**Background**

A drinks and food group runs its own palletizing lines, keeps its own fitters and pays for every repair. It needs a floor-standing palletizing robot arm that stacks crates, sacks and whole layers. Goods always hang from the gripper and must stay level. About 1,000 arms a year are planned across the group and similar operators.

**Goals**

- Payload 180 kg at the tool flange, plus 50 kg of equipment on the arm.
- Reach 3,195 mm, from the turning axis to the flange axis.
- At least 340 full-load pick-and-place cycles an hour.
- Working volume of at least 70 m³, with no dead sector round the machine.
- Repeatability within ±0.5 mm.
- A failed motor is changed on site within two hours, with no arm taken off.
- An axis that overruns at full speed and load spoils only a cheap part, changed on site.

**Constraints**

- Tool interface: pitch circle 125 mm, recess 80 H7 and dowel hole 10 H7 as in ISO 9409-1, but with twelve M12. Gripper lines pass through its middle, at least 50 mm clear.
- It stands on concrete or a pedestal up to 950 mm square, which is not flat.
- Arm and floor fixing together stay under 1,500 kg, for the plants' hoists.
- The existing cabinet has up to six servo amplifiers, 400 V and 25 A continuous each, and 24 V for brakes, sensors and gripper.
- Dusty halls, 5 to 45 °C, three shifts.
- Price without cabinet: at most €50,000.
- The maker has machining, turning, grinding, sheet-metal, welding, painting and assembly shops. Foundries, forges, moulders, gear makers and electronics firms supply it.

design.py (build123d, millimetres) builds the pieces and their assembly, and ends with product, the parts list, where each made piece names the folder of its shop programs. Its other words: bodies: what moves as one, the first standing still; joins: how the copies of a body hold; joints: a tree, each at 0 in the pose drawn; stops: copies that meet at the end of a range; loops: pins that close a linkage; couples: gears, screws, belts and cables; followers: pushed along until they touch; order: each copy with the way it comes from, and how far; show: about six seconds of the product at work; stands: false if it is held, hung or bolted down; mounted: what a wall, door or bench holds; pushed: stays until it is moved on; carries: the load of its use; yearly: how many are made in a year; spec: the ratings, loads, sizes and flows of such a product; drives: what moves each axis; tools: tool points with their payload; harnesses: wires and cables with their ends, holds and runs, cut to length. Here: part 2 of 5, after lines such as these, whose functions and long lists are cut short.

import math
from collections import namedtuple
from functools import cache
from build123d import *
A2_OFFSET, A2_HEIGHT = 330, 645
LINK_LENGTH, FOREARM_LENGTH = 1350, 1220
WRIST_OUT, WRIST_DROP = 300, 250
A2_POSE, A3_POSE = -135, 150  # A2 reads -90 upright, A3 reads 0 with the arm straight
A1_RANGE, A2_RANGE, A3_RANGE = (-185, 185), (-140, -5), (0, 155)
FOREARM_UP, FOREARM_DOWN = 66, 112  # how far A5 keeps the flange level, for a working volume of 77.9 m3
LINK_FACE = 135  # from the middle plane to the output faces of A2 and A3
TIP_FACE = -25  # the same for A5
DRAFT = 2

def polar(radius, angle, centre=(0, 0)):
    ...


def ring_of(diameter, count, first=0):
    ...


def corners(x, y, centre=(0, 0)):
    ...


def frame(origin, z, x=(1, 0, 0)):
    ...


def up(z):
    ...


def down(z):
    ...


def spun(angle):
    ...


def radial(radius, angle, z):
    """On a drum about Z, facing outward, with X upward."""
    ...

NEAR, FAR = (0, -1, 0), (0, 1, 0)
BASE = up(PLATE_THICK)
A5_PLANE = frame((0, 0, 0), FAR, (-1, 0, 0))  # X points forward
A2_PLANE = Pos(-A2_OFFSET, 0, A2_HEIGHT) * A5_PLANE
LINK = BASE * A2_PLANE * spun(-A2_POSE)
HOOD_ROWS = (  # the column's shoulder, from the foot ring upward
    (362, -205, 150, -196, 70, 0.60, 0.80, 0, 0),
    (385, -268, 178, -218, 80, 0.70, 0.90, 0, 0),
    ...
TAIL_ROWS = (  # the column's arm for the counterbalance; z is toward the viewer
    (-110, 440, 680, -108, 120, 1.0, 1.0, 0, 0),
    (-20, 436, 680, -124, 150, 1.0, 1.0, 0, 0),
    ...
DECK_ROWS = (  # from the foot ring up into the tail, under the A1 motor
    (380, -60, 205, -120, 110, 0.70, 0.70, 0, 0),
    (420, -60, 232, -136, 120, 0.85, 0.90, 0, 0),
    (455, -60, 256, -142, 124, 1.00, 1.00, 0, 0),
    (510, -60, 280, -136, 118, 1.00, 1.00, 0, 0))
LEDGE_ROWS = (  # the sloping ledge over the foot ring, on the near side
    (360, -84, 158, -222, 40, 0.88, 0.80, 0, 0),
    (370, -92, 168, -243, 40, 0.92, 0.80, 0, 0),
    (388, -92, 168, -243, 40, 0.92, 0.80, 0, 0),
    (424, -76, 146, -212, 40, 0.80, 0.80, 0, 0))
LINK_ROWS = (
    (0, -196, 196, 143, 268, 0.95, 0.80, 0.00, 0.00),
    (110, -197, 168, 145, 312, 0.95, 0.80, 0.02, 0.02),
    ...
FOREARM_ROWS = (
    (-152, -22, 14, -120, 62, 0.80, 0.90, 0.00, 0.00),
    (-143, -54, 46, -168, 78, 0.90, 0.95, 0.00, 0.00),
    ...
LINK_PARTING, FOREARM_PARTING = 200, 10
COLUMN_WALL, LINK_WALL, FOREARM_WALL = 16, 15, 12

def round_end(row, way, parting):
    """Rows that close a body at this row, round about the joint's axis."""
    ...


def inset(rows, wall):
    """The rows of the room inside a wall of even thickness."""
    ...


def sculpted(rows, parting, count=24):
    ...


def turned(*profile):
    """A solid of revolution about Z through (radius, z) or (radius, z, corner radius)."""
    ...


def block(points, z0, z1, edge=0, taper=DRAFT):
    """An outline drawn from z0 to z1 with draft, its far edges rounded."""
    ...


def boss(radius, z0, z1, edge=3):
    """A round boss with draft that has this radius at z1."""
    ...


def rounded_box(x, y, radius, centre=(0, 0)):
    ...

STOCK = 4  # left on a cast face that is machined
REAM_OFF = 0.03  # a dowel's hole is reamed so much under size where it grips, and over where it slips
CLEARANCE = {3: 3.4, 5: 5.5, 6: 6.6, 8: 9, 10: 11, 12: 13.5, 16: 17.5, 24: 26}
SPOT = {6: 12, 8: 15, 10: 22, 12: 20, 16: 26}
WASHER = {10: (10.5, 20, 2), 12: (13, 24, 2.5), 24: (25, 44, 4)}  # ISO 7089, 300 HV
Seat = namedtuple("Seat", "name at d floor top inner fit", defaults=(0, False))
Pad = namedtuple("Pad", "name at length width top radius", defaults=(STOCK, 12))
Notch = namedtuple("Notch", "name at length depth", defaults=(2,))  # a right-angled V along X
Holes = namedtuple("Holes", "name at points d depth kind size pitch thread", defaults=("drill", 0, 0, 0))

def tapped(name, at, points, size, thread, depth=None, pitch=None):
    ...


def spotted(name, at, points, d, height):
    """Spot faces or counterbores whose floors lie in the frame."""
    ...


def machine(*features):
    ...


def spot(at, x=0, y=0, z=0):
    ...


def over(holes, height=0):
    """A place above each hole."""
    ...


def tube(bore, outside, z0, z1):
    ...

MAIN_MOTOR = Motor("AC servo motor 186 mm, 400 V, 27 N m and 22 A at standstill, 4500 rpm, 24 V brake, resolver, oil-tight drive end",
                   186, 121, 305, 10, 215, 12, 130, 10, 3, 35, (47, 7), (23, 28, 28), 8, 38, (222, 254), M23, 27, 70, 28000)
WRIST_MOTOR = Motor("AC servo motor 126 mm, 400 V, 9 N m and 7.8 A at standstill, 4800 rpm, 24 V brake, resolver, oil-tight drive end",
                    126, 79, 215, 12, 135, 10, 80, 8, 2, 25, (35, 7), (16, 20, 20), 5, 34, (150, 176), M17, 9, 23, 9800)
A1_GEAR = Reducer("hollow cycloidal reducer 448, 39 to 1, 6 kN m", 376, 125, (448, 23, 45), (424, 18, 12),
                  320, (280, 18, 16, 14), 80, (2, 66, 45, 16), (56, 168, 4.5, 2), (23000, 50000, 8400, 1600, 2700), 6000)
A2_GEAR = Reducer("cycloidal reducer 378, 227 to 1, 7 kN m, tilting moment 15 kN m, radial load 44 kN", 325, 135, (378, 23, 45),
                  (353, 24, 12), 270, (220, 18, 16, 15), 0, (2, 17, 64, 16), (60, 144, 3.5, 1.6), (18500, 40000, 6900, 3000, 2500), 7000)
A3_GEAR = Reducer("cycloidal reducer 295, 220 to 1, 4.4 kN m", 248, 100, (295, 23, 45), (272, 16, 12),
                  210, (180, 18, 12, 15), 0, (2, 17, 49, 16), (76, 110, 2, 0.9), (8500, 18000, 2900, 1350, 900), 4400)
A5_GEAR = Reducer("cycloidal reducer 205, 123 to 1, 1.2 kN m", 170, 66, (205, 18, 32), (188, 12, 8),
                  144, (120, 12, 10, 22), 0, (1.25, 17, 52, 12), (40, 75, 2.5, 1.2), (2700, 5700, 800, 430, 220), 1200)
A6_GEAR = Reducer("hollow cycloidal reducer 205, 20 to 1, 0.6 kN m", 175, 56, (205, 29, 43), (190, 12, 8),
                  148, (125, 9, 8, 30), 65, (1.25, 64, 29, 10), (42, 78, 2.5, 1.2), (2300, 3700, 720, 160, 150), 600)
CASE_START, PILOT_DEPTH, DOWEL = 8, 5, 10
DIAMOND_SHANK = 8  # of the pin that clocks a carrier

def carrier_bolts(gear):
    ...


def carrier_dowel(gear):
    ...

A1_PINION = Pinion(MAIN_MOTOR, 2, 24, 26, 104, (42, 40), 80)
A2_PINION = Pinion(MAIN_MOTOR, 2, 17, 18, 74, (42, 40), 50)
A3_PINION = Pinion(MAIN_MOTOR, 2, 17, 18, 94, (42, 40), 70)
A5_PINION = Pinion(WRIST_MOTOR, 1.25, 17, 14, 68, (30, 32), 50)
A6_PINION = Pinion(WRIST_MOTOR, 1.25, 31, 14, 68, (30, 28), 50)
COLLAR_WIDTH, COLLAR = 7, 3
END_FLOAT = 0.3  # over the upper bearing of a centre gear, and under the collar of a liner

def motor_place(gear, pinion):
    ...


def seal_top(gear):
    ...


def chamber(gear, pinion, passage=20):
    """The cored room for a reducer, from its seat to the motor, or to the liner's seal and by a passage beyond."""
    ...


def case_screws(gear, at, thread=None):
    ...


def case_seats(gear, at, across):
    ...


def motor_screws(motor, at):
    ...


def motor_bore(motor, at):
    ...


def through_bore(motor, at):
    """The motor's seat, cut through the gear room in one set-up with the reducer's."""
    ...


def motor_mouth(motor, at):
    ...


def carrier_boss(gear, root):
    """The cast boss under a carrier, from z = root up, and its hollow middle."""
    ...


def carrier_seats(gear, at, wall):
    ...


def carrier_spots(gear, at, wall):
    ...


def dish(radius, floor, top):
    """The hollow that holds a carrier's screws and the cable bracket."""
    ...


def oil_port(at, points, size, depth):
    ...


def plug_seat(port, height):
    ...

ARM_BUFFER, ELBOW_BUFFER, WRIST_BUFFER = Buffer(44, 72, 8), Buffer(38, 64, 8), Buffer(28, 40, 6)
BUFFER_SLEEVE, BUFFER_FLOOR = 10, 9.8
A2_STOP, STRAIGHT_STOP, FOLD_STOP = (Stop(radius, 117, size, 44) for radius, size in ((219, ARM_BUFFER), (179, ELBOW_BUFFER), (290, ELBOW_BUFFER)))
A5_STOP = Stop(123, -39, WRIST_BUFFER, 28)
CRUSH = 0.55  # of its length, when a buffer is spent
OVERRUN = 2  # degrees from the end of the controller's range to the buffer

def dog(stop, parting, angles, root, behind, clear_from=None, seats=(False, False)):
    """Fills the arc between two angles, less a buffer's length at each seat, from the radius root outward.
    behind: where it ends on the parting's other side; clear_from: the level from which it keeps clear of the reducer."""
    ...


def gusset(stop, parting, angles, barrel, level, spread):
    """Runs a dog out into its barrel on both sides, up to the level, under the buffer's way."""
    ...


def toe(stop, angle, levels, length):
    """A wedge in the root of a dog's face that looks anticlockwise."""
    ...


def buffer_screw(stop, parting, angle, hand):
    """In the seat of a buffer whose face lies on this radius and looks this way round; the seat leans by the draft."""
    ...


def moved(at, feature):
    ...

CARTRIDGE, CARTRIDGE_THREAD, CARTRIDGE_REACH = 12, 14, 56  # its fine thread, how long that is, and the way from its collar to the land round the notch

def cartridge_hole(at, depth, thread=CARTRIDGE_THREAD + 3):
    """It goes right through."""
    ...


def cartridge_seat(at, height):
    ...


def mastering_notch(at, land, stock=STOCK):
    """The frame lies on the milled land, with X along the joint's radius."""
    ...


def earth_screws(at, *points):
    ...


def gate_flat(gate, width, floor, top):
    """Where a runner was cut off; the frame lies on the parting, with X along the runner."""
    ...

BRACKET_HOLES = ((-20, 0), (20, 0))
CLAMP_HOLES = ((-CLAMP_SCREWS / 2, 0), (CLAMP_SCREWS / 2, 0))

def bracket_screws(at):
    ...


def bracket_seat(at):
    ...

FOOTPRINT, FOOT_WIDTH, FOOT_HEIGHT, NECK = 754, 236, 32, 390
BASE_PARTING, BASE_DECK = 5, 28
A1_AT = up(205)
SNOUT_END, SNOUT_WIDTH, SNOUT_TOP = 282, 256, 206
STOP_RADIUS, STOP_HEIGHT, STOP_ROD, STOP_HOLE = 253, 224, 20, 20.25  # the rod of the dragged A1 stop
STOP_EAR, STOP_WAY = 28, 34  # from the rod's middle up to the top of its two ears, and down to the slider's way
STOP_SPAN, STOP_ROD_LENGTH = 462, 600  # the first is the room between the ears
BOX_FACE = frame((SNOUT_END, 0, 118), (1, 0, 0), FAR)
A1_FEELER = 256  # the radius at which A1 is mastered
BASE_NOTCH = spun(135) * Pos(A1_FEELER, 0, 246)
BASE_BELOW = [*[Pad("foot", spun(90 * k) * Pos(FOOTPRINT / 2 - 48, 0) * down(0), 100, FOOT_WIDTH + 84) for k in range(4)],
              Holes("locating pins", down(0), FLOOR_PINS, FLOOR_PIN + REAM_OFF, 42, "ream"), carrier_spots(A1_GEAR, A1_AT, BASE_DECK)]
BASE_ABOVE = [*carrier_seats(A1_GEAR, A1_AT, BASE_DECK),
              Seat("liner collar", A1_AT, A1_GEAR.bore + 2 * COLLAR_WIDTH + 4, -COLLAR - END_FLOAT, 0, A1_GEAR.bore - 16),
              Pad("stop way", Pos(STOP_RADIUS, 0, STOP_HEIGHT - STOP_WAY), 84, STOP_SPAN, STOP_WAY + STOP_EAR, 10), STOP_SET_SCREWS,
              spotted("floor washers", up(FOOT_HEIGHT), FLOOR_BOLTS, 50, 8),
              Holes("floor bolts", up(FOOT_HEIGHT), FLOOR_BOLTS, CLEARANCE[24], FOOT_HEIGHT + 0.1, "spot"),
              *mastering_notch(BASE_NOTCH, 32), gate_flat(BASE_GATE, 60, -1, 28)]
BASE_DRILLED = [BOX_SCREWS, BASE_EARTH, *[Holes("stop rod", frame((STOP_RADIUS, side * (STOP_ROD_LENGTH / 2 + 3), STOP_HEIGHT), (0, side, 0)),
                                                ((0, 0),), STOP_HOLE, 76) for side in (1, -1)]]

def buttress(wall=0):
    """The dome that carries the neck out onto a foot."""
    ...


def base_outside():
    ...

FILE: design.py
@cache
def base_rooms():
    roof = A1_AT.position.Z - BASE_DECK - STOCK
    with BuildPart() as rooms:
        add(turned((0, -12), (NECK / 2 - 10, -12), (NECK / 2 - 17, roof, 16), (38, roof, 14), (38, SNOUT_TOP + 12), (0, SNOUT_TOP + 12)))
        for angle in (90, 180, 270):
            add(spun(angle) * Pos(172, 0) * spun(180) * buttress(17))
        add(BOX_FACE * block(rounded_box(150, 104, 24, (0, -18)), -150, 14, taper=0))  # the cables' tunnel
        add(BOX_FACE * block(rounded_box(SNOUT_WIDTH + 20, 162, 4, (0, 17)), 0, 16, taper=0))  # the core leaves the junction box's face upright
    return rooms.part


def make_base():
    with BuildPart() as base:
        add(base_outside())
        add(base_rooms(), mode=Mode.SUBTRACT)
        machine(*BASE_BELOW, *BASE_ABOVE, *BASE_DRILLED)
    return base.part


# ---------------------------------------------------------------- rotating column
SIDE = frame((0, 0, 0), NEAR)  # X and Y are the robot's x and z
UPRIGHT = frame((0, 0, 0), FAR, (0, 0, 1))
DRUM, DRUM_TOP = 462, 425
DRUM_FOOT = A1_AT.position.Z + A1_GEAR.flange[2]
NICHE_FLOOR, NICHE_HEIGHT, NICHE_WIDTH = 22, 44, 36
A2_CENTRE = (-A2_OFFSET, A2_HEIGHT)
A2_AT = SIDE * Pos(*A2_CENTRE, -LINK_FACE)
A2_FACE = LINK_FACE - A2_GEAR.flange[2]
A1_MOTOR, A2_MOTOR = A1_AT * motor_place(A1_GEAR, A1_PINION), A2_AT * motor_place(A2_GEAR, A2_PINION)
MOUTH = ((-466, 503, 128), (-466, 798, 140), (-212, 798, 122), (-112, 503, 45))
SCOOP = ((372, 632, 8), (428, 546, 20), (502, 552, 34), (502, 626, 34))
WELL = ((-52, -112, 50), (130, -136, 200), (314, -118, 40), (314, 24, 12), (240, 24, 8), (240, 100, 16), (-52, 100, 50))
A2_DOG = (-74, -14)  # on the link arm, over both buffers
A2_MEETS = (A2_DOG[0] - A2_RANGE[1] - OVERRUN, A2_DOG[1] - A2_RANGE[0] + OVERRUN)
COLUMN_DOGS = ((A2_MEETS[0] - 25, A2_MEETS[0]), (A2_MEETS[1], A2_MEETS[1] + 25))
A2_FEELER, NOTCH_LEVEL = 143, 135  # the cartridge's angle on the link arm; the lands of A2 and A3 from the middle plane
COLUMN_NOTCH = A2_PLANE * spun(A2_FEELER - A2_POSE) * Pos(A2_STOP.radius, 0, NOTCH_LEVEL)
BALANCER_PIVOT, BALANCER_PLANE = (458, 589), 280
PIN, PIN_SEAT, PIN_COLLAR, PIN_BEARING = 40, 55, 7, (80, 28)
PIN_FACE = BALANCER_PLANE - PIN_BEARING[1] / 2 - PIN_COLLAR
COLUMN_PIN = frame((BALANCER_PIVOT[0], PIN_FACE, BALANCER_PIVOT[1]), FAR)
TAIL_DECK = 662
CONVERTER_SEAT, CONVERTER_SIZE, CONVERTER_SCREWS = Pos(398, 0, TAIL_DECK), (156, 120, 72), corners(136, 100)
PLUG_SLOT = rounded_box(124, 38, 12, (CONVERTER_SEAT.position.X, 95))  # the converter's cables go down into the tail
FORK_X = 278
FORK_SEAT = Pos(FORK_X, 62, TAIL_DECK)
RISER_SEAT = Pos(0, -136, 684) * spun(180)  # on the near rim of the motor's well
DRUM_CLAMP = radial(DRUM / 2 + 7, 55, 372)
COLUMN_EARTH = earth_screws(up(TAIL_DECK), (262, 92), (294, 92))
COLUMN_CARTRIDGE = Pos(-A1_FEELER, 0, BASE_NOTCH.position.Z + CARTRIDGE_REACH)
DRAG_TIP, DRAG_HALF, DRAG_FLANK = 276, 16, 35  # the lug that drags the A1 stop: its radius, its half width below, its flanks' lean
DRAG_CRUSHED = 19  # degrees past the half turn
DRAG_BACK = 4  # its tip leans back by so much toward the top, whose corners pass the junction box
A2_LEVEL_PLUG = oil_port(frame((-A2_OFFSET - 200, 0, A2_HEIGHT - 30), (-1, 0, 0), FAR), ((30, 0),), 18, 46)
LIFTING_HOLES = ((-90, 558, 238), (15, 558, 218), (-90, 453, 238), (15, 453, 222))  # x, z and how far toward the viewer
A2_FILLER = oil_port(A2_MOTOR, ((0, 108),), 18, MAIN_MOTOR.wall + 2)
A2_DRAIN = oil_port(Pos(-A2_OFFSET, -20) * down(403), ((0, 0),), 18, 84)  # from the floor of the gear room into the open
WEEP_HOLE = spotted("weep hole", Pos(-262, -92) * down(430), ((0, 0),), 14, 60)  # drains the hollow and the motor's well
A1_PLUG = oil_port(Pos(6, 74, 455), ((0, 0),), 18, 54)


def pin_seat(at, height):
    return [Seat("pin face", at, 116, 0, height), Holes("balancer pin", at, ((0, 0),), PIN, PIN_SEAT + 2, "bore")]


GATE_ANGLE, GATE_RADIUS = 96, 180
COLUMN_GATE = SIDE * Pos(*polar(GATE_RADIUS, GATE_ANGLE, A2_CENTRE)) * spun(90) * Pos(20, 0) * down(0)
COLUMN_BELOW = [*case_seats(A1_GEAR, A1_AT, 2 * DRAG_TIP + 8), case_screws(A1_GEAR, A1_AT, NICHE_FLOOR + 10),
                cartridge_hole(Pos(-A1_FEELER, 0) * down(DRUM_FOOT), CARTRIDGE_REACH + 2, CARTRIDGE_REACH), plug_seat(A2_DRAIN, 5), A2_DRAIN, WEEP_HOLE]
COLUMN_ABOVE = [Pad("A1 motor face", A1_MOTOR, 196, 196, STOCK, 32), motor_bore(MAIN_MOTOR, A1_MOTOR), motor_screws(MAIN_MOTOR, A1_MOTOR),
                Pad("tail deck", Pos(361, 22, TAIL_DECK), 256, 196, 8), tapped("converter screws", CONVERTER_SEAT, CONVERTER_SCREWS, 6, 12),
                bracket_screws(FORK_SEAT), COLUMN_EARTH, plug_seat(A1_PLUG, 14),
                Pad("riser pad", RISER_SEAT * Pos(0, -12), 92, 68), bracket_screws(RISER_SEAT),
                Pad("flat at the gate", Pos(COLUMN_GATE.position) * Pos(0, 30), 56, 100, 42)]
COLUMN_FAR = [*case_seats(A2_GEAR, A2_AT, A2_GEAR.flange[0] + 10), case_screws(A2_GEAR, A2_AT), *mastering_notch(COLUMN_NOTCH, 136, 3),
              Seat("upper dog", A2_PLANE * Pos(*polar(A2_STOP.radius, sum(COLUMN_DOGS[1]) / 2), NOTCH_LEVEL), 124, 0, 3),
              Pad("level plug face", Pos(A2_LEVEL_PLUG.at.position) * A5_PLANE * Pos(16, 0, 12), 32, 68, 40, 10),
              through_bore(MAIN_MOTOR, A2_MOTOR), *pin_seat(COLUMN_PIN, STOCK)]
COLUMN_NEAR = [Seat("A2 motor face", A2_MOTOR, 2 * MAIN_MOTOR.corner + 6, 0, STOCK, MAIN_MOTOR.spigot - 12),
               motor_mouth(MAIN_MOTOR, A2_MOTOR), motor_screws(MAIN_MOTOR, A2_MOTOR), A2_FILLER,
               *[spotted("lifting face", SIDE * up(out), ((x, z),), 32, 30) for x, z, out in LIFTING_HOLES],
               *[tapped("lifting hole", SIDE * up(out), ((x, z),), 16, 24) for x, z, out in LIFTING_HOLES]]
COLUMN_DRILLED = [tapped("clamp screws", DRUM_CLAMP, CLAMP_HOLES, 6, 12), A2_LEVEL_PLUG, A1_PLUG]


def both_ways(points, parting, z0, z1, edge=3):
    """An outline drawn from the parting to either side."""
    return [block(points, parting, z0, edge), block(points, parting, z1, edge)]


def lug(centre, angle, root, tip, radius):
    """The outline of a lug that stands out from a barrel and ends round about the radius tip."""
    at = Pos(*centre) * spun(angle)
    shape = ((root, -radius * 1.7, 6), (tip + radius, -radius * 0.9, radius * 0.9), (tip + radius, radius * 0.9, radius * 0.9), (root, radius * 1.7, 6))
    return tuple((*spot(at, x, y)[:2], r) for x, y, r in shape)


def drag_lug():
    """It narrows outward in two facets. The first lies flat on the slider at the end of the travel, the second when the buffer is crushed."""
    lean, first, second = (math.tan(math.radians(angle)) for angle in (DRAG_FLANK, A1_RANGE[1] + OVERRUN - 180, DRAG_CRUSHED))
    root, top = DRUM / 2 - 11, COLUMN_CARTRIDGE.position.Z
    body = [(r, DRAG_HALF + (z - DRUM_FOOT) * lean + (STOP_RADIUS - r) * skew, z)
            for z, tip in ((DRUM_FOOT - 3, DRAG_TIP), (top, DRAG_TIP - DRAG_BACK)) for r, skew in ((root, first), (STOP_RADIUS, 0), (tip, second))]
    blend = ((root + 22, 49, top - 4), (root + 24, 2, top - 4), (root, 52, top - 4), (root, 50, top + 56), (root + 9, 2, top + 56))
    return [ConvexPolyhedron([(-r, side * y, z) for side in (1, -1) for r, y, z in points], mode=Mode.PRIVATE) for points in (body, blend)]


@cache
def column_outside():
    with BuildPart() as column:
        add(UPRIGHT * sculpted(HOOD_ROWS, 0, 30))
        add(SIDE * sculpted(TAIL_ROWS + round_end(TAIL_ROWS[-1], 1, 0), 0, 36))
        add(UPRIGHT * sculpted(DECK_ROWS, 0, 8))
        add(UPRIGHT * sculpted(LEDGE_ROWS, 0, 8))
        add(spun(90) * turned((0, DRUM_FOOT - STOCK), (DRUM / 2, DRUM_FOOT - STOCK), (DRUM / 2, DRUM_TOP - 6, 22), (0, DRUM_TOP + 24)))
        add(SIDE * Pos(*A2_CENTRE) * spun(-30) * turned((0, 14), (176, 14), (195, 0), (192, -A2_FACE - STOCK, 3), (0, -A2_FACE - STOCK)))
        for angles, spread in zip(COLUMN_DOGS, ((26, 18), (30, 26))):
            add(A2_PLANE * dog(A2_STOP, 0, angles, 170, -12, A2_FACE - 1))
            add(A2_PLANE * gusset(A2_STOP, 0, angles, 178, A2_FACE - 2, spread))
        add([SIDE * s for s in both_ways(lug(A2_CENTRE, GATE_ANGLE, 165, GATE_RADIUS, 24), 0, -66, 12, 2)])
        add([SIDE * s for s in both_ways(rounded_box(46, 44, 8, (A2_LEVEL_PLUG.at.position.X + 23 - STOCK, A2_LEVEL_PLUG.at.position.Z)), 0, -52, 12)])
        add(SIDE * block(rounded_box(48, 70, 8, (-A2_OFFSET, A2_DRAIN.at.position.Z + 31)), 0, 40, 3))
        add(drag_lug())
        add(COLUMN_PIN * turned((0, -PIN_FACE), (57, -PIN_FACE), (54, -110), (44, STOCK, 4), (0, STOCK)))
        add([SIDE * s for s in both_ways(rounded_box(240, 60, 8, (360, TAIL_DECK - 23)), 0, -108, 66)])
        add(SIDE * block(((-80, 622, 10), (246, 622, 10), (246, 668, 10), (-80, 682, 10)), 0, -118, 4))  # the well's far rim
        add(SIDE * block(rounded_box(86, 70, 9, (0, RISER_SEAT.position.Z - 27)), 0, 150, 2))
        add(DRUM_CLAMP * ConvexPolyhedron([(*p, 0) for p in corners(74, 34)] + [(*p, -22) for p in corners(78, 78)], mode=Mode.PRIVATE))
        add(SIDE * block(SCOOP, 150, 56, 4, 2), mode=Mode.SUBTRACT)
    return column.part


@cache
def column_niches():
    """The arched windows in the foot ring, where the A1 screws end; the lug for the A1 stop takes the place of one."""
    arch = ((0, -NICHE_WIDTH / 2 - 5, 4), (NICHE_HEIGHT, -NICHE_WIDTH / 2 + 3, 13), (NICHE_HEIGHT, NICHE_WIDTH / 2 - 3, 13), (0, NICHE_WIDTH / 2 + 5, 4))
    niche = block(arch, 8, -29, 3, 0)
    return [radial(DRUM / 2, 20 * k, DRUM_FOOT + NICHE_FLOOR) * niche for k in range(18) if k != 9]


@cache
def column_rooms():
    seat = -A2_MOTOR.position.Y + STOCK
    deck = A1_MOTOR.position.Z + STOCK
    with BuildPart(mode=Mode.PRIVATE) as hood:
        add(UPRIGHT * sculpted(inset(HOOD_ROWS, COLUMN_WALL)[2:8], 0, 12))
        add(SIDE * block(((-600, 300), (-290, 300), (-290, 452, 20), (-138, 508, 110), (-138, 690, 12), (100, 690), (100, 900), (-600, 900)),
                         -200, seat, taper=0), mode=Mode.SUBTRACT)  # the A2 gear's barrel
        add(SIDE * block(((-600, 300), (300, 300), (300, 424), (-600, 424)), -300, 300, taper=0), mode=Mode.SUBTRACT)
        add([boss(78, 400, 446, 6), Pos(A1_PLUG.at.position.X, A1_PLUG.at.position.Y) * boss(26, 400, 464)], mode=Mode.SUBTRACT)
        add(SIDE * block(rounded_box(330, 300, 30, (45, 450)), 186, 300, taper=0), mode=Mode.SUBTRACT)  # metal for the lifting holes
    with BuildPart(mode=Mode.PRIVATE) as tail:
        add(SIDE * sculpted(inset(TAIL_ROWS, COLUMN_WALL)[1:4] + ((364, 520, 640, -168, 108, 1.0, 1.0, 0, 0),), 0, 12))
        add(SIDE * block(((350, 526), (500, 558, 32), (500, 628, 32), (350, 636)), 38, -140, 20, 0))
        add(COLUMN_PIN * boss(30, -140, -PIN_SEAT - 18, 12))
        add(hood.part)
        add(block(WELL, 520, 720, taper=0))
        add(block(rounded_box(288, 200, 30, (96, 0)), 458, 540, taper=0))
        add(block(rounded_box(196, 212, 24, (A1_MOTOR.position.X + 4, 0)), 400, deck, 3, 0), mode=Mode.SUBTRACT)  # the A1 motor's pad
    with BuildPart() as rooms:
        add(tail.part)
        add(SIDE * block(MOUTH, 280, seat, 8, 1))
        add(block(rounded_box(76, 110, 30, (306, 30)), 440, 560, taper=0))  # the harness leaves here
        add(block(PLUG_SLOT, 690, 600, taper=0))
        add(A1_AT * chamber(A1_GEAR, A1_PINION))
        add(A1_AT * turned((0, seal_top(A1_GEAR) + 6), (44, seal_top(A1_GEAR) + 6), (45, 280), (0, 280)))
        add(A1_MOTOR * turned((0, -110), (46, -110), (46, -66), (MAIN_MOTOR.spigot / 2 - STOCK, -40), (MAIN_MOTOR.spigot / 2 - STOCK, 10), (0, 10)))
        add(A2_AT * chamber(A2_GEAR, A2_PINION))
    return rooms.part


def make_column():
    with BuildPart() as column:
        add(column_outside())
        add(column_rooms(), mode=Mode.SUBTRACT)
        add(column_niches(), mode=Mode.SUBTRACT)
        machine(*COLUMN_BELOW, *COLUMN_ABOVE, *COLUMN_FAR, *COLUMN_NEAR, *COLUMN_DRILLED)
    return column.part


# ---------------------------------------------------------------- link arm
LINK_A2, LINK_A3 = down(LINK_FACE), Pos(LINK_LENGTH, 0) * down(LINK_FACE)
A2_FLOOR, A3_FLOOR, A5_FLOOR = 28, 24, 20  # metal under the carriers' screws
LEVER, LEVER_ANGLE = 190, 78  # the counterbalance pulls through A2 at -106 degrees, where the half-loaded arm is in balance
LINK_PIN = Pos(*polar(LEVER, LEVER_ANGLE), PIN_FACE)
PIN_BOSS, PIN_CORE = 48, 28  # the arm's hollow keeps so far from the pin's axis; the cored hole through which the pin is pressed out
DOG_BACKING = ((30, -215, 10), (235, -215, 30), (235, -85, 30), (30, -85, 10))  # the wall is thick behind the A2 dog
DRESS_SCREWS = [tapped("dress pack", Pos(x, 0, z), BRACKET_HOLES, 8, 14) for x, z in ((400, 357), (950, 337))]  # for the holders of an outer conduit
ELBOW = Pos(LINK_LENGTH, 0)
STRAIGHT_DOG, FOLD_DOG = (204, 242), (-11, 7)  # on the forearm
STRAIGHT_MEETS, FOLD_MEETS = STRAIGHT_DOG[1] - A3_RANGE[0] + OVERRUN, FOLD_DOG[0] - A3_RANGE[1] - OVERRUN
LINK_DRILLED = [buffer_screw(A2_STOP, LINK_PARTING, A2_DOG[0], -1), buffer_screw(A2_STOP, LINK_PARTING, A2_DOG[1], 1),
                moved(ELBOW, buffer_screw(STRAIGHT_STOP, LINK_PARTING, STRAIGHT_MEETS, -1)),
                moved(ELBOW, buffer_screw(FOLD_STOP, LINK_PARTING, FOLD_MEETS, 1))]
A3_FEELER = 83  # the cartridge's angle on the link arm
LINK_CARTRIDGES = [at * Pos(stop.radius, 0, NOTCH_LEVEL + CARTRIDGE_REACH) for at, stop in ((spun(A2_FEELER), A2_STOP), (ELBOW * spun(A3_FEELER), STRAIGHT_STOP))]
A2_BRACKET, A3_BRACKET = up(LINK_FACE + A2_FLOOR), Pos(LINK_LENGTH, 0, LINK_FACE + A3_FLOOR)
LINK_EARTH = earth_screws(A2_BRACKET, (-20, 34))
LINK_RAMPS = (  # the stepped rib that backs the elbow's stop: foot, crest and the crest's level
    (((560, -146), (722, -132), (716, -52), (560, -112)), ((680, -96), (718, -88), (714, -76), (680, -88)), 152),
    (((748, -128), (932, -116), (900, 8), (742, -40)), ((765, -70), (908, -30), (896, -10), (760, -56)), 134),
    (((962, -114), (1042, -112), (1050, 24), (950, 24)), ((985, -22), (1030, -50), (1030, -4), (975, -4)), 100),
    (((990, 8), (1048, 8), (1064, 80), (1040, 80)), ((1004, -10), (1025, -10), (1042, 6), (1054, 50), (1046, 54)), 104))
LINK_INSIDE = [*carrier_seats(A2_GEAR, LINK_A2, A2_FLOOR), *carrier_seats(A3_GEAR, LINK_A3, A3_FLOOR)]
LINK_OUTSIDE = [carrier_spots(A2_GEAR, LINK_A2, A2_FLOOR), carrier_spots(A3_GEAR, LINK_A3, A3_FLOOR),
                *bracket_seat(A2_BRACKET), *bracket_seat(A3_BRACKET), LINK_EARTH, *pin_seat(LINK_PIN, 30), *DRESS_SCREWS,
                *[f for at in LINK_CARTRIDGES for f in (cartridge_seat(at, 14), cartridge_hole(at, CARTRIDGE_REACH))]]


@cache
def link_outside():
    rows = round_end(LINK_ROWS[0], -1, LINK_PARTING) + LINK_ROWS + round_end(LINK_ROWS[-1], 1, LINK_PARTING)
    with BuildPart() as link:
        add(sculpted(rows, LINK_PARTING, 64))
        for gear, at in ((A2_GEAR, LINK_A2), (A3_GEAR, LINK_A3)):
            raised, hollow = carrier_boss(gear, -45)
            add(at * spun(40) * raised)
            add(at * hollow, mode=Mode.SUBTRACT)
        for foot, crest, level in LINK_RAMPS:
            add(ConvexPolyhedron([(*p, LINK_PARTING - 8) for p in foot] + [(*p, level) for p in crest], mode=Mode.PRIVATE))
        add(LINK_PIN * spun(-90) * turned((0, -112), (39, -112, 8), (43, LINK_PARTING - PIN_FACE), (41, STOCK, 3), (0, STOCK)))
        add(dog(A2_STOP, LINK_PARTING, A2_DOG, 160, 214, 147, (True, True)))
        add(gusset(A2_STOP, LINK_PARTING, (A2_DOG[0] + 15, A2_DOG[1] - 15), 172, LINK_FACE + 9, (22, 16)))
        add(ELBOW * dog(STRAIGHT_STOP, LINK_PARTING, (STRAIGHT_MEETS, STRAIGHT_MEETS + 46), 115, 214, 147, (True, False)))
        add(ELBOW * gusset(STRAIGHT_STOP, LINK_PARTING, (STRAIGHT_MEETS + 17, STRAIGHT_MEETS + 46), 128, LINK_FACE + 9, (26, 26)))
        add(ELBOW * dog(FOLD_STOP, LINK_PARTING, (FOLD_MEETS - 29, FOLD_MEETS), FOLD_STOP.radius - 26, LINK_PARTING, seats=(False, True)))
        add([holes.at * block(rounded_box(74, 34, 14), -18, 0, 3) for holes in DRESS_SCREWS])
        for at in LINK_CARTRIDGES:
            add([at * up(-at.position.Z) * s for s in both_ways(lug((0, 0), 0, -56, 0, 19), LINK_PARTING, 142, 204, 2)])
    return link.part


@cache
def link_rooms():
    ends = ((60, -182, 164, 163, 272, 0.95, 0.80, 0.02, 0.02),), ((1280, -128, 128, 162, 252, 0.95, 0.88, 0.02, 0.02),)
    with BuildPart() as rooms:
        add(sculpted(ends[0] + inset(LINK_ROWS, LINK_WALL)[2:8] + ends[1], LINK_PARTING + 8, 20))
        add([Pos(x, 0) * spun(90) * tube(0, d, 100, 400) for x, d in ((0, 316), (LINK_LENGTH, 256))], mode=Mode.SUBTRACT)  # the walls of the dishes
        add(LINK_PIN * spun(90) * tube(0, 2 * PIN_BOSS, -120, 60), mode=Mode.SUBTRACT)
        add(block(DOG_BACKING, 140, 186, 6), mode=Mode.SUBTRACT)
        add([holes.at * block(rounded_box(70, 30, 12), 0, -32, 3) for holes in DRESS_SCREWS], mode=Mode.SUBTRACT)
        add(dish(128, LINK_FACE + A2_FLOOR + STOCK, 340))
        add(Pos(LINK_LENGTH, 0) * spun(50) * dish(104, LINK_FACE + A3_FLOOR + STOCK, 300))
        for x, top in ((130, 272), (1240, 250)):  # windows for the harness and the core
            add(frame((x, 0, (176 + top) / 2), (1, 0, 0), FAR) * block(rounded_box(120, top - 176, 26), -50, 50, taper=0))
        add(rooms.solids().sort_by(SortBy.VOLUME)[-1], mode=Mode.REPLACE)  # the corners behind the bosses are solid
        add(LINK_PIN * boss(PIN_CORE / 2 - 1, -120, -24))
    return rooms.part


def make_link_arm():
    with BuildPart() as link:
        add(link_outside())
        add(link_rooms(), mode=Mode.SUBTRACT)
        machine(*LINK_INSIDE, *LINK_OUTSIDE, *LINK_DRILLED)
        add([holes.at * tube(0, holes.size, -1, 1) for holes in LINK_DRILLED], mode=Mode.SUBTRACT)  # their mouths in the drafted seats
    return link.part


# ---------------------------------------------------------------- forearm
A3_AT = down(LINK_FACE)
A3_MOTOR = A3_AT * motor_place(A3_GEAR, A3_PINION)
A3_FACE = LINK_FACE - A3_GEAR.flange[2]
FOREARM_A5 = Pos(FOREARM_LENGTH, 0) * down(TIP_FACE)
A5_BRACKET = Pos(FOREARM_LENGTH, 0, TIP_FACE + A5_FLOOR)
ENTRY, ENTRY_HOLE = (300, 95, 94), 48  # where the harness goes into the forearm
ENTRY_BRACKET = Pos(*ENTRY) * spun(-90) * Pos(0, 62)
POCKET_LIP = frame((0, -128, -154), (0, -0.55, -1))  # the land that blunts the lower lip of the motor's pocket
A3_CABLE_SLOT = frame((222, -50, FOREARM_PARTING - 24), NEAR)
LIFTING_EYES, EYE_HOLE = ((364, 207), (-14, 208)), 14
ELBOW_NOTCH = spun(sum(STRAIGHT_DOG) / 2) * Pos(STRAIGHT_STOP.radius, 0, NOTCH_LEVEL)
FOLD_WEB = ((-80, -60), (68, 70), (68, 88), (-80, 88))  # across the arm
# Four bosses on the far side take the supplementary load of 50 kg
LOAD_SCREWS = tapped("supplementary load", Pos(600, 72, 110), corners(100, 60), 10, 20)
A5_LAND, A5_FEELER = (122, 226), 133  # the forearm's dog for A5 fills the back of the step; the radius at which A5 is mastered
TIP_NOTCH = Pos(FOREARM_LENGTH - A5_FEELER, 0) * down(-100)
A3_PLUGS = oil_port(A3_MOTOR, ((0, 108), (0, -108)), 18, MAIN_MOTOR.wall + 4)
FOREARM_GATE = Pos(FOREARM_LENGTH + FOREARM_ROWS[-1][2] - 1.2, 0, FOREARM_PARTING)

FOREARM_FAR = [*case_seats(A3_GEAR, A3_AT, A3_GEAR.flange[0] + 13), case_screws(A3_GEAR, A3_AT), through_bore(MAIN_MOTOR, A3_MOTOR),
               *mastering_notch(ELBOW_NOTCH, 160, 3), Seat("fold dog", Pos(*polar(FOLD_STOP.radius, sum(FOLD_DOG) / 2), NOTCH_LEVEL), 124, 0, 6),
               Pad("load pad", LOAD_SCREWS.at, 170, 130, STOCK, 32), LOAD_SCREWS,
               carrier_spots(A5_GEAR, FOREARM_A5, A5_FLOOR), *bracket_seat(A5_BRACKET),
               Pad("entry face", Pos(*ENTRY) * Pos(22, 0), 140, 96), bracket_screws(ENTRY_BRACKET), gate_flat(FOREARM_GATE, 24, -1, 68)]
FOREARM_NEAR = [Seat("A3 motor face", A3_MOTOR, 2 * MAIN_MOTOR.corner + 4, 0, STOCK + 1, MAIN_MOTOR.spigot - 12),
                motor_mouth(MAIN_MOTOR, A3_MOTOR), motor_screws(MAIN_MOTOR, A3_MOTOR), A3_PLUGS, *carrier_seats(A5_GEAR, FOREARM_A5, A5_FLOOR),
                *mastering_notch(TIP_NOTCH, 32)]
FOREARM_DRILLED = [Holes("lifting eyes", up(FOREARM_PARTING + 12), LIFTING_EYES, EYE_HOLE, 25)]


@cache
def forearm_outside():
    with BuildPart() as forearm:
        add(sculpted(FOREARM_ROWS + round_end(FOREARM_ROWS[-1], 1, FOREARM_PARTING), FOREARM_PARTING, 64))
        add(FOREARM_A5 * turned((0, -4), (140, -4, 3), (148, 90), (0, 90)), mode=Mode.SUBTRACT)  # the step that the wrist swings in
        add(POCKET_LIP * block(rounded_box(400, 240, 20), 0, 50, taper=0), mode=Mode.SUBTRACT)
        add(Pos(FOREARM_LENGTH, 0) * dog(A5_STOP, FOREARM_PARTING, A5_LAND, 95, FOREARM_PARTING, TIP_FACE + 10))
        add(TIP_NOTCH * boss(12, -60, STOCK))
        raised, hollow = carrier_boss(A5_GEAR, -12)
        add(FOREARM_A5 * raised)
        add(FOREARM_A5 * hollow, mode=Mode.SUBTRACT)
        add(spun(20) * turned((0, FOREARM_PARTING - 14), (140, FOREARM_PARTING - 14), (155, FOREARM_PARTING), (152, A3_FACE + STOCK, 3), (0, A3_FACE + STOCK)))
        add(dog(STRAIGHT_STOP, FOREARM_PARTING, STRAIGHT_DOG, 130, -6, A3_FACE - 1))
        add(gusset(STRAIGHT_STOP, FOREARM_PARTING, STRAIGHT_DOG, 138, A3_FACE - 3, (16, 34)))
        add(dog(FOLD_STOP, FOREARM_PARTING, FOLD_DOG, FOLD_STOP.radius - 26, FOREARM_PARTING))
        add([toe(STRAIGHT_STOP, STRAIGHT_DOG[1], (85, 100), 22), toe(FOLD_STOP, FOLD_DOG[1], (78, 140), 17)])
        add(block(rounded_box(128, 84, 24, (ENTRY[0] + 22, ENTRY[1])), 66, ENTRY[2] + STOCK, 3))
        add([at * boss(15, -24, STOCK) for at in over(LOAD_SCREWS)])
        for eye in LIFTING_EYES:
            add(Pos(*eye, FOREARM_PARTING) * spun(-90) * turned((0, -12), (18, -12, 3), (19, 0), (18, 12, 3), (0, 12)))
    return forearm.part


@cache
def forearm_rooms():
    tip = ((1160, -90, 107, -70, 86, 0.88, 0.90, 0.26, 0.05),)
    with BuildPart() as rooms:
        add(sculpted(inset(FOREARM_ROWS, FOREARM_WALL)[4:14] + tip, FOREARM_PARTING, 28))
        add(spun(180) * tube(0, 300, -250, 150), mode=Mode.SUBTRACT)  # the elbow's barrel
        add(FOREARM_A5 * spun(90) * turned((0, -140), (96, -140), (90, -18, 6), (153, -18, 10), (161, 90), (0, 90)), mode=Mode.SUBTRACT)
        add(Plane.YZ * block(FOLD_WEB, FOLD_STOP.radius - 24, FOLD_STOP.radius + 30, taper=0), mode=Mode.SUBTRACT)  # a web under the dog
        add([at * boss(14, 0, -34) for at in over(LOAD_SCREWS)], mode=Mode.SUBTRACT)
        add(A3_AT * chamber(A3_GEAR, A3_PINION))
        add(A3_MOTOR * spun(70) * turned((0, STOCK), (126, STOCK, 2), (129, 160), (0, 160)))
        add(Pos(FOREARM_LENGTH, 0) * spun(50) * dish(74, TIP_FACE + A5_FLOOR + STOCK, 115))
        add(frame((1115, 8, 40), (1, 0, 0), FAR) * block(rounded_box(84, 66, 22), -60, 60, taper=0))
        add(Pos(*ENTRY) * boss(ENTRY_HOLE / 2, -40, 14, 1))
        add(A3_CABLE_SLOT * block(rounded_box(44, 110, 21), -20, 50, taper=0))
    return rooms.part


def make_forearm():
    with BuildPart() as forearm:
        add(forearm_outside())
        add(forearm_rooms(), mode=Mode.SUBTRACT)
        machine(*FOREARM_FAR, *FOREARM_NEAR, *FOREARM_DRILLED)
    return forearm.part


# ---------------------------------------------------------------- wrist; its origin is on A5, in the middle plane
A5_AT = SIDE * up(-TIP_FACE) * spun(90)
A5_MOTOR = A5_AT * motor_place(A5_GEAR, A5_PINION)
A5_FACE, WRIST_PARTING, WRIST_NEAR = A5_GEAR.flange[2] - TIP_FACE, 120, 216
WRIST_JOINT = -140
WRIST_OUTLINE = ((110, 110, 108), (-86, 110, 108), (-150, WRIST_JOINT - 5.5, 10), (-34, WRIST_JOINT - 5.5, 20), (110, -64, 108))
WRIST_FOOT = Pos(-88, -135, WRIST_JOINT) * down(0)
WRIST_SCREWS = tapped("gear housing screws", WRIST_FOOT, corners(70, 104), 12, 27)
WRIST_DOWELS = ((-35, 0), (35, 0))
WRIST_CARTRIDGE = SIDE * Pos(A5_FEELER, 0, CARTRIDGE_REACH - TIP_NOTCH.position.Z)
WRIST_DOG = (A5_LAND[1] + FOREARM_UP + OVERRUN - 360, A5_LAND[0] - FOREARM_DOWN - OVERRUN)  # over both buffers
WRIST_DRILLED = [moved(A5_PLANE, buffer_screw(A5_STOP, -WRIST_PARTING, angle, hand)) for angle, hand in zip(WRIST_DOG, (-1, 1))]
A5_PLUGS = [oil_port(A5_MOTOR, ((0, -72),), 10, WRIST_MOTOR.wall + 2), oil_port(SIDE * Pos(-16, -112, WRIST_NEAR - 3), ((0, 0),), 10, 96)]
WRIST_GATE = frame((WRIST_FOOT.position.X, -WRIST_PARTING, WRIST_OUTLINE[2][1]), FAR, (0, 0, -1))
WRIST_FAR = [*case_seats(A5_GEAR, A5_AT, A5_GEAR.flange[0] + 7), case_screws(A5_GEAR, A5_AT), through_bore(WRIST_MOTOR, A5_MOTOR)]
WRIST_NEAR_SIDE = [Seat("A5 motor face", A5_MOTOR, 2 * WRIST_MOTOR.corner + 4, 0, STOCK + 1, WRIST_MOTOR.spigot - 12),
                   motor_mouth(WRIST_MOTOR, A5_MOTOR), motor_screws(WRIST_MOTOR, A5_MOTOR), spotted("drain plug", A5_PLUGS[1].at, ((0, 0),), 18, 4),
                   *A5_PLUGS, cartridge_seat(WRIST_CARTRIDGE, 3), cartridge_hole(WRIST_CARTRIDGE, CARTRIDGE_REACH)]
WRIST_BELOW = [Pad("foot", WRIST_FOOT * Pos(10, 0), 180, 190, 8), WRIST_SCREWS, Holes("dowels", WRIST_FOOT, WRIST_DOWELS, DOWEL + REAM_OFF, 13, "ream")]


@cache
def wrist_outside():
    with BuildPart() as wrist:
        add([SIDE * s for s in both_ways(WRIST_OUTLINE, WRIST_PARTING, A5_FACE + 1, WRIST_NEAR, 5)])
        add(SIDE * spun(45) * boss(A5_GEAR.flange[0] / 2 + 1.5, A5_FACE + 14, A5_FACE - STOCK, 2))
        add(A5_PLANE * dog(A5_STOP, -WRIST_PARTING, WRIST_DOG, 95, -WRIST_PARTING - 8, -A5_FACE - 3, (True, True)))
        add([SIDE * s for s in both_ways(lug((0, 0), 0, 92, 130, 28), WRIST_PARTING, 106, 3 - WRIST_CARTRIDGE.position.Y)])
    return wrist.part


@cache
def wrist_rooms():
    with BuildPart() as rooms:
        add(A5_AT * chamber(A5_GEAR, A5_PINION))
        add(A5_MOTOR * turned((0, STOCK), (84, STOCK, 3), (87, 70), (0, 70)))
        add(SIDE * block(((1, -66), (-96, -66), (-96, -98), (-33, -98, 6), (-33, -122, 14), (1, -122, 14)), 94, 146, taper=0))  # the sump
        add(SIDE * block(rounded_box(44, 44, 16, (-98, -79)), 82, 198, 6, 0))
    return rooms.part


def make_wrist_housing():
    with BuildPart() as wrist:
        add(wrist_outside())
        add(wrist_rooms(), mode=Mode.SUBTRACT)
        machine(*WRIST_FAR, *WRIST_NEAR_SIDE, *WRIST_BELOW, *WRIST_DRILLED)
        add([holes.at * tube(0, holes.size, -1, 1) for holes in WRIST_DRILLED], mode=Mode.SUBTRACT)  # their mouths in the drafted seats
    return wrist.part


TOOL_FLANGE, FLANGE_THICK = 160, 22
A6_AT = Pos(-WRIST_OUT, 0, FLANGE_THICK - WRIST_DROP)
A6_MOTOR = A6_AT * motor_place(A6_GEAR, A6_PINION)
POT, POT_PARTING, POT_TOP = 218, -150, -99
POT_ROOF, POT_HUB, OIL_RING, OIL_BAY = 15, 116, 172, 124  # the gear room rises round the bearing's hub, and widens under the motor
TONGUE = ((-290, 0, 20), (-262, -140, 40), (-150, -214, 40), (-28, -214, 20), (-28, -58, 20), (-116, -50, 14), (-116, 52, 16), (-250, 70, 20))
WRIST_CLAMP = Pos(-154, 30, -84)
TONGUE_GRIP = 14
A6_PLUG = oil_port(A6_AT * Pos(*polar(70, 110), POT_TOP - A6_AT.position.Z - 2), ((0, 0),), 18, 28)._replace(thread=POT_ROOF + 2)  # tapped right through the roof
POT_GATE = Pos(-WRIST_OUT - POT / 2, 0, POT_PARTING) * spun(180)
FLANGE_NOTCH = Notch("mastering notch", radial(TOOL_FLANGE / 2, 90, (PILOT_DEPTH - FLANGE_THICK) / 2), FLANGE_THICK + PILOT_DEPTH + 4)
POT_CARTRIDGE = A6_AT * radial(TOOL_FLANGE / 2 + CARTRIDGE_REACH, 90, -2) * Rot(0, -DRAFT, 0)  # in a post beside the flange
POT_BELOW = [*case_seats(A6_GEAR, A6_AT, POT - 2), case_screws(A6_GEAR, A6_AT),
             spotted("screw heads", WRIST_FOOT * up(TONGUE_GRIP), WRIST_SCREWS.points, WASHER[12][1] + 2, 26)]
POT_ABOVE = [Seat("A6 motor face", A6_MOTOR, 2 * WRIST_MOTOR.corner + 12, 0, STOCK, WRIST_MOTOR.spigot - 12),
             motor_bore(WRIST_MOTOR, A6_MOTOR), motor_screws(WRIST_MOTOR, A6_MOTOR),
             Pad("tongue", Pos(-84, -139, WRIST_JOINT), 132, 174, STOCK, 10),
             Holes("screws", WRIST_FOOT * down(0), WRIST_SCREWS.points, CLEARANCE[12], TONGUE_GRIP + 1),
             Holes("dowels", WRIST_FOOT * down(0), WRIST_DOWELS, DOWEL - REAM_OFF, 40, "ream"),
             tapped("clamp screws", WRIST_CLAMP, CLAMP_HOLES, 6, 12), plug_seat(A6_PLUG, 4), A6_PLUG,
             Seat("cable way", A6_AT * up(seal_top(A6_GEAR) + 4), A6_GEAR.bore + 4, 0, 28, A6_GEAR.bore - 6), gate_flat(POT_GATE, 16, -1, 30)]
SUPPLY_PAD = (-345, 114)  # carries the supply bracket
SUPPLY_SCREWS = tapped("supply bracket", Pos(*SUPPLY_PAD, POT_PARTING) * A5_PLANE * Rot(-DRAFT, 0, 0) * Pos(0, 26), BRACKET_HOLES, 8, 16)
POT_DRILLED = [cartridge_hole(POT_CARTRIDGE, 30), SUPPLY_SCREWS]


@cache
def pot_outside():
    face = A6_AT.position.Z + A6_GEAR.flange[2] - STOCK
    _, out, level = POT_CARTRIDGE.position
    out += (POT_PARTING - level) * math.tan(math.radians(DRAFT))
    with BuildPart(mode=Mode.PRIVATE) as post:
        add(both_ways(rounded_box(40, 44, 6, (0, out - 22)), POT_PARTING, level - 13, POT_PARTING + 6, 2))
        add(turned((0, face + STOCK + 1), (POT / 2 + 1, face + STOCK + 1), (POT / 2 + 3, level - 14), (0, level - 14)), mode=Mode.SUBTRACT)
    with BuildPart() as pot:
        add(both_ways(TONGUE, POT_PARTING, -184, WRIST_JOINT + STOCK))
        add(SIDE * block(((-215, -186), (0, -152), (0, -200), (-215, -200)), -100, 240, taper=0), mode=Mode.SUBTRACT)  # it thins toward the rear
        add(Pos(-WRIST_OUT, 0) * turned((0, face), (POT / 2 - 2, face, 2), (POT / 2, POT_PARTING), (POT / 2 - 2, POT_TOP, 18), (0, POT_TOP)))
        deck = A6_MOTOR.position
        add(Pos(deck.X, deck.Y) * spun(120) * turned((0, -166), (80, -166, 10), (84, POT_PARTING), (81, deck.Z + STOCK, 3), (0, deck.Z + STOCK)))
        add(block(rounded_box(96, 40, 10, (WRIST_CLAMP.position.X - 12, WRIST_CLAMP.position.Y)), POT_PARTING + 4, WRIST_CLAMP.position.Z, 2))
        add(Pos(-WRIST_OUT, 0) * post.part)
        add([Pos(*SUPPLY_PAD) * s for s in both_ways(rounded_box(76, 60, 8, (0, -30)), POT_PARTING, POT_PARTING - 6, POT_TOP - 7, 2)])
    return pot.part


@cache
def pot_rooms():
    deck = A6_MOTOR.position
    floor, roof = deck.Z - 76, POT_TOP - POT_ROOF
    with BuildPart() as rooms:
        for centre, d in (((-WRIST_OUT, 0), OIL_RING), ((deck.X, deck.Y), OIL_BAY)):
            add(Pos(*centre) * turned((0, floor), (d / 2, floor, 6), (d / 2, roof, 6), (0, roof)))
        add(Pos(-WRIST_OUT, 0) * tube(0, POT_HUB, floor, roof), mode=Mode.SUBTRACT)
        add(A6_AT * chamber(A6_GEAR, A6_PINION, 44))
        add(A6_MOTOR * tube(0, WRIST_MOTOR.spigot - 2 * STOCK, roof - deck.Z, 12))
    return rooms.part


def make_wrist_gear_housing():
    with BuildPart() as pot:
        add(pot_outside())
        add(pot_rooms(), mode=Mode.SUBTRACT)
        machine(*POT_BELOW, *POT_ABOVE, *POT_DRILLED)
    return pot.part


# Z = 0 is the A6 carrier's face
TOOL_CIRCLE = 125
TOOL_RECESS, TOOL_BORE, FLANGE_GRIP = (80, 8), 60, 13
FLANGE_PROFILE = ((TOOL_FLANGE / 2 - 1, -FLANGE_THICK), (TOOL_FLANGE / 2, 1 - FLANGE_THICK), (TOOL_FLANGE / 2, PILOT_DEPTH - 1), (TOOL_FLANGE / 2 - 1, PILOT_DEPTH))
FLANGE_BACK = ((A6_GEAR.carrier / 2 + 1, PILOT_DEPTH), (A6_GEAR.carrier / 2, PILOT_DEPTH - 1), (A6_GEAR.carrier / 2, 0),
               (A6_GEAR.bore / 2 + COLLAR_WIDTH + 0.5, 0), (A6_GEAR.bore / 2 + COLLAR_WIDTH + 0.5, -COLLAR - END_FLOAT),
               (TOOL_BORE / 2, -COLLAR - END_FLOAT))
FLANGE_FRONT = ((TOOL_RECESS[0] / 2 + 1, -FLANGE_THICK), (TOOL_RECESS[0] / 2, 1 - FLANGE_THICK),
                (TOOL_RECESS[0] / 2, TOOL_RECESS[1] - FLANGE_THICK), (TOOL_BORE / 2, TOOL_RECESS[1] - FLANGE_THICK))
FLANGE_HOLES = [tapped("tool screws", down(-FLANGE_THICK), ring_of(TOOL_CIRCLE, 12, 15), 12, FLANGE_THICK + 4),
                spotted("screw heads", down(-FLANGE_GRIP), carrier_bolts(A6_GEAR), 14, FLANGE_THICK - FLANGE_GRIP),
                Holes("carrier screws", down(-FLANGE_GRIP), carrier_bolts(A6_GEAR), CLEARANCE[8], FLANGE_GRIP + 1),
                Holes("carrier dowel", down(-FLANGE_THICK), carrier_dowel(A6_GEAR), DIAMOND_SHANK - REAM_OFF, FLANGE_THICK + 2, "ream"),
                Holes("tool dowel", down(-FLANGE_THICK), ((TOOL_CIRCLE / 2, 0),), DOWEL, 11, "ream")]


def make_tool_flange():
    with BuildPart() as flange:
        add(turned(*FLANGE_PROFILE, *FLANGE_BACK, *FLANGE_FRONT[::-1]))
        machine(*FLANGE_HOLES, FLANGE_NOTCH)
    return flange.part


# ---------------------------------------------------------------- counterbalance, bought
# Its 3.7 l of nitrogen pull with 29 to 33 kN, and with 36 kN (218 bar) at the end of a stroke too quick for the gas to cool.
# That leaves A2 5 kN m at most to hold, loaded or empty, anywhere in its range.
# It comes with nitrogen in its accumulators but no oil pressure, so its rod is drawn out by hand to meet the pins. With the link arm
# upright it is then filled to 176 bar through the coupling at its highest point, which also bleeds it and lets it down for removal.
# Its own Z runs from the cylinder's eye to the rod's, Y along the pins, X upward. The vessels stand out on the far side, and two rows
# of cylindrical rollers in the cylinder's eye keep their weight from rolling it over; the rod's eye has spherical rollers.
BALANCER_BORE, BALANCER_ROD, BARREL, EYE, EYE_WIDTH = 56, 32, 84, 104, 36
BORE_START, ROD_GUIDE, PISTON = 80, 50, 40
ACCUMULATORS, ACCUMULATOR, ACCUMULATOR_WALL, MANIFOLD, GALLERY = (120, 300), 172, 9, 68, 50
BELLOWS_LENGTH = 80


def balancer_length(a2):
    return math.dist(BALANCER_PIVOT, polar(LEVER, 180 + a2 - LEVER_ANGLE, A2_CENTRE))


SHORTEST = math.floor(math.dist(BALANCER_PIVOT, A2_CENTRE) - LEVER) - 3
LONGEST = math.ceil(balancer_length(A2_RANGE[1] + OVERRUN + math.degrees(CRUSH * ARM_BUFFER.length / A2_STOP.radius)))  # the buffer is spent first
BORE_END = BORE_START + PISTON + LONGEST - SHORTEST
BARREL_END = BORE_END + ROD_GUIDE
PINS = [BASE * COLUMN_PIN, LINK * LINK_PIN]
REAR_EYE, FRONT_EYE = (pin * up(BALANCER_PLANE - PIN_FACE) for pin in PINS)
PULL = (FRONT_EYE.position - REAR_EYE.position).normalized()
BALANCER = frame(REAR_EYE.position, PULL, Vector(FAR).cross(PULL))
ACCUMULATOR_PORTS = tapped("accumulators", frame((0, MANIFOLD, 0), FAR, (0, 0, 1)), tuple((z, 0) for z in ACCUMULATORS), 18, 12, 12.5, 1.5)
OIL_PORT = BORE_END + 7
GAUGE_PORT = tapped("gauge", frame((0, MANIFOLD, OIL_PORT), FAR), ((0, 0),), 10, 9, 14, 1)
FILL_PORT = tapped("coupling", radial(BARREL / 2 + 6, 0, BORE_END + 18), ((0, 0),), 10, 9, 10, 1)
ACROSS_EYE = Rot(-90, 0, 0)
GREASE_PORT = tapped("grease nipple", frame((-EYE / 2, 0, 0), (-1, 0, 0), FAR), ((0, 0),), 8, 7, (EYE - PIN_BEARING[0]) / 2 + 1, 1)


def add_eye():
    """Holds its bearing's outer ring between a shoulder and a snap ring, which is drawn as a second shoulder"""
    outside, width = PIN_BEARING
    add(ACROSS_EYE * tube(outside - 6, EYE, -EYE_WIDTH / 2, EYE_WIDTH / 2))
    add(ACROSS_EYE * tube(0, outside, -width / 2, width / 2), mode=Mode.SUBTRACT)
    machine(GREASE_PORT)


def make_balancer_cylinder():
    r = BARREL / 2
    with BuildPart() as cylinder:
        add(turned((0, 44), (17, 44), (17, 54), (r, 68, 6), (r, BARREL_END - 14, 2), (30, BARREL_END - 14), (30, BARREL_END), (0, BARREL_END)))
        add_eye()
        add(ACCUMULATOR_PORTS.at * block(rounded_box(OIL_PORT - ACCUMULATORS[0] + 46, 44, 12, ((OIL_PORT + ACCUMULATORS[0]) / 2, 0)), -36, 0, taper=0))
        add(FILL_PORT.at * tube(0, 24, -12, 0))
        add(turned((0, BORE_START), (BALANCER_BORE / 2, BORE_START), (BALANCER_BORE / 2, BORE_END), (24, BORE_END), (24, BORE_END + 21),
                   (BALANCER_ROD / 2, BORE_END + 21), (BALANCER_ROD / 2, BARREL_END), (0, BARREL_END)), mode=Mode.SUBTRACT)
        add(Pos(0, GALLERY) * tube(0, 10, ACCUMULATORS[0] - 4, OIL_PORT + 6), mode=Mode.SUBTRACT)  # from the rod's side to the accumulators
        machine(ACCUMULATOR_PORTS, GAUGE_PORT, FILL_PORT, Holes("oil", GAUGE_PORT.at, GAUGE_PORT.points, 8.5, MANIFOLD - 18),
                Holes("oil", FILL_PORT.at, FILL_PORT.points, 4, 28), Holes("breather", radial(r, 180, BORE_START + 2), ((0, 0),), 3, 16))
    return cylinder.part


def make_balancer_rod():
    end, r, piston = BORE_START - SHORTEST, BALANCER_ROD / 2 - 0.03, BALANCER_BORE / 2 - 0.04
    with BuildPart() as rod:
        add(turned((0, end), (piston, end), (piston, end + PISTON), (r, end + PISTON), (r, -44), (0, -44)))
        add_eye()
    return rod.part


@cache
def make_fitting(size, length, flats, tip, height):
    """A grease nipple or a capped coupling: thread, hexagon and tip."""
    with BuildPart() as fitting:
        add(turned((0, -length), (size / 2, -length), (size / 2, 0), (tip / 2, 4), (tip / 2, height, 2), (0, height)))
        add(make_nut(size / 2, flats, 5))
    return fitting.part


def make_accumulator():
    r = ACCUMULATOR / 2
    with BuildPart() as accumulator:
        add(turned((0, -11), (9, -11), (9, 0), (20, 0), (20, 10), (r, 14, 60), (r, 170, 64), (13, 174), (13, 186, 3), (0, 186)))
        add(turned((0, -11), (5, -11), (5, 21), (r - ACCUMULATOR_WALL, 23, 56), (r - ACCUMULATOR_WALL, 161, 60), (0, 164)), mode=Mode.SUBTRACT)
    return accumulator.part


def make_pressure_gauge():
    with BuildPart() as gauge:
        add(turned((0, -8), (5, -8), (5, 0), (8, 0), (8, 10), (21, 10, 3), (21, 34, 2), (18, 34), (18, 32), (0, 32)))
    return gauge.part


def make_bellows():
    # It stretches with the stroke; here it keeps its shortest length and stays with the cylinder
    folds = [(36 if k % 2 else 27, 4 + 10 * k) for k in range(1, BELLOWS_LENGTH // 10 - 1)]
    middle = [(30, -13), (30, 4), *folds, (BALANCER_ROD / 2 + 0.2, BELLOWS_LENGTH - 8), (BALANCER_ROD / 2 + 0.2, BELLOWS_LENGTH)]
    with BuildPart() as bellows:
        add(turned(*middle, *[(r + 2.5, z) for r, z in middle[::-1]]))
    return bellows.part


def make_hose_clip():
    """DIN 3017 worm-drive clip, 9 wide."""
    with BuildPart() as clip:
        add(tube(65, 66.4, 0, 9))
        add(frame((37.5, -11, 4.5), FAR) * tube(0, 9.4, 0, 22))
    return clip.part


PIN_END = PIN_COLLAR + PIN_BEARING[1]
PIN_TIGHT, PIN_JOURNAL = PIN + 0.06, PIN - 0.01
PIN_PROFILE = ((PIN / 2 - 1, -PIN_SEAT), (PIN_TIGHT / 2, 3 - PIN_SEAT), (PIN_TIGHT / 2, 0), (25, 0), (25, PIN_COLLAR),
               (PIN_JOURNAL / 2, PIN_COLLAR), (PIN_JOURNAL / 2, PIN_END - 1), (PIN / 2 - 1, PIN_END))
PIN_THREAD = tapped("retaining screw", up(PIN_END), ((0, 0),), 12, 22)
RETAINER, RETAINER_THICK = 52, 6


def make_balancer_pin():
    with BuildPart() as pin:
        add(turned((0, -PIN_SEAT), *PIN_PROFILE, (0, PIN_END)))
        machine(PIN_THREAD)
    return pin.part


def make_retaining_plate():
    with BuildPart() as plate:
        with BuildSketch():
            Circle(RETAINER / 2)
            Circle(CLEARANCE[12] / 2, mode=Mode.SUBTRACT)
        extrude(amount=RETAINER_THICK)
    return plate.part


# ---------------------------------------------------------------- stops and gauge cartridges
# The drives' peak torques press the buffers with 64 MPa at most. The polyamide flows at 80 MPa, and has taken 64 J/cm3 when it is spent.
# With 180 kg on the flange and 50 kg on the forearm, at full reach and top speed, and with the rotors, an axis brings:
#   A1 10.5 kJ into two rings that take 10.9, with 260 kN at the end;  A2 5.6 kJ into a buffer that takes 6.2, with 220 kN;
#   A3 2.1 kJ into 3.9, with 120 kN;  A5 0.4 kJ into 1.3, with 50 kN.
STOP_RING, STOP_RING_LENGTH, STOP_RING_BORE, STOP_STACK = 48, 57, STOP_ROD - 0.08, 2
SLIDER_LENGTH, SLIDER_THICK, SLIDER_SOLE, SLIDER_TOP = 80, 37.6, STOP_WAY - 0.1, 60  # the last two from the rod's middle
SLIDER_HALF = 30  # half its length, level with the column's foot


def slider_half(height):
    return SLIDER_HALF - (STOP_HEIGHT + height - DRUM_FOOT) * math.tan(math.radians(DRAG_FLANK))


SLIDER_SIDE = ((slider_half(SLIDER_TOP), SLIDER_TOP), (SLIDER_LENGTH / 2, (slider_half(0) - SLIDER_LENGTH / 2) / math.tan(math.radians(DRAG_FLANK))),
               (SLIDER_LENGTH / 2, -SLIDER_SOLE))
SLIDER_OUTLINE = (*SLIDER_SIDE, *((-x, y) for x, y in SLIDER_SIDE[::-1]))
SLIDER_HOLE = Holes("hole for the rod", frame((SLIDER_LENGTH / 2, 0, 0), (1, 0, 0), FAR), ((0, 0),), STOP_HOLE, SLIDER_LENGTH + 1)
STOP_TRAVEL = (STOP_SPAN - SLIDER_LENGTH) / 2 - STOP_STACK * STOP_RING_LENGTH


def buffer_profiles(buffer):
    """Outside and inside, from the face to the seat."""
    r, head, hole = buffer.d / 2, SPOT[buffer.screw] / 2, (buffer.screw + 2.5) / 2
    return (((r - 1, buffer.length), (r, buffer.length - 1), (r, 0)), ((head, buffer.length), (head, BUFFER_FLOOR), (hole, BUFFER_FLOOR), (hole, 0)))


@cache
def make_buffer(buffer):
    outside, inside = buffer_profiles(buffer)
    with BuildPart() as part:
        add(turned(*outside, *inside[::-1]))
    return part.part


def make_buffer_sleeve(buffer):
    """Takes the screw's preload off the plastic."""
    return make_ring(buffer.screw + 0.3, buffer.screw + 2.4, BUFFER_SLEEVE)


STOP_RING_PROFILE = ((STOP_RING / 2 - 1, STOP_RING_LENGTH), (STOP_RING / 2, STOP_RING_LENGTH - 1), (STOP_RING / 2, 0))
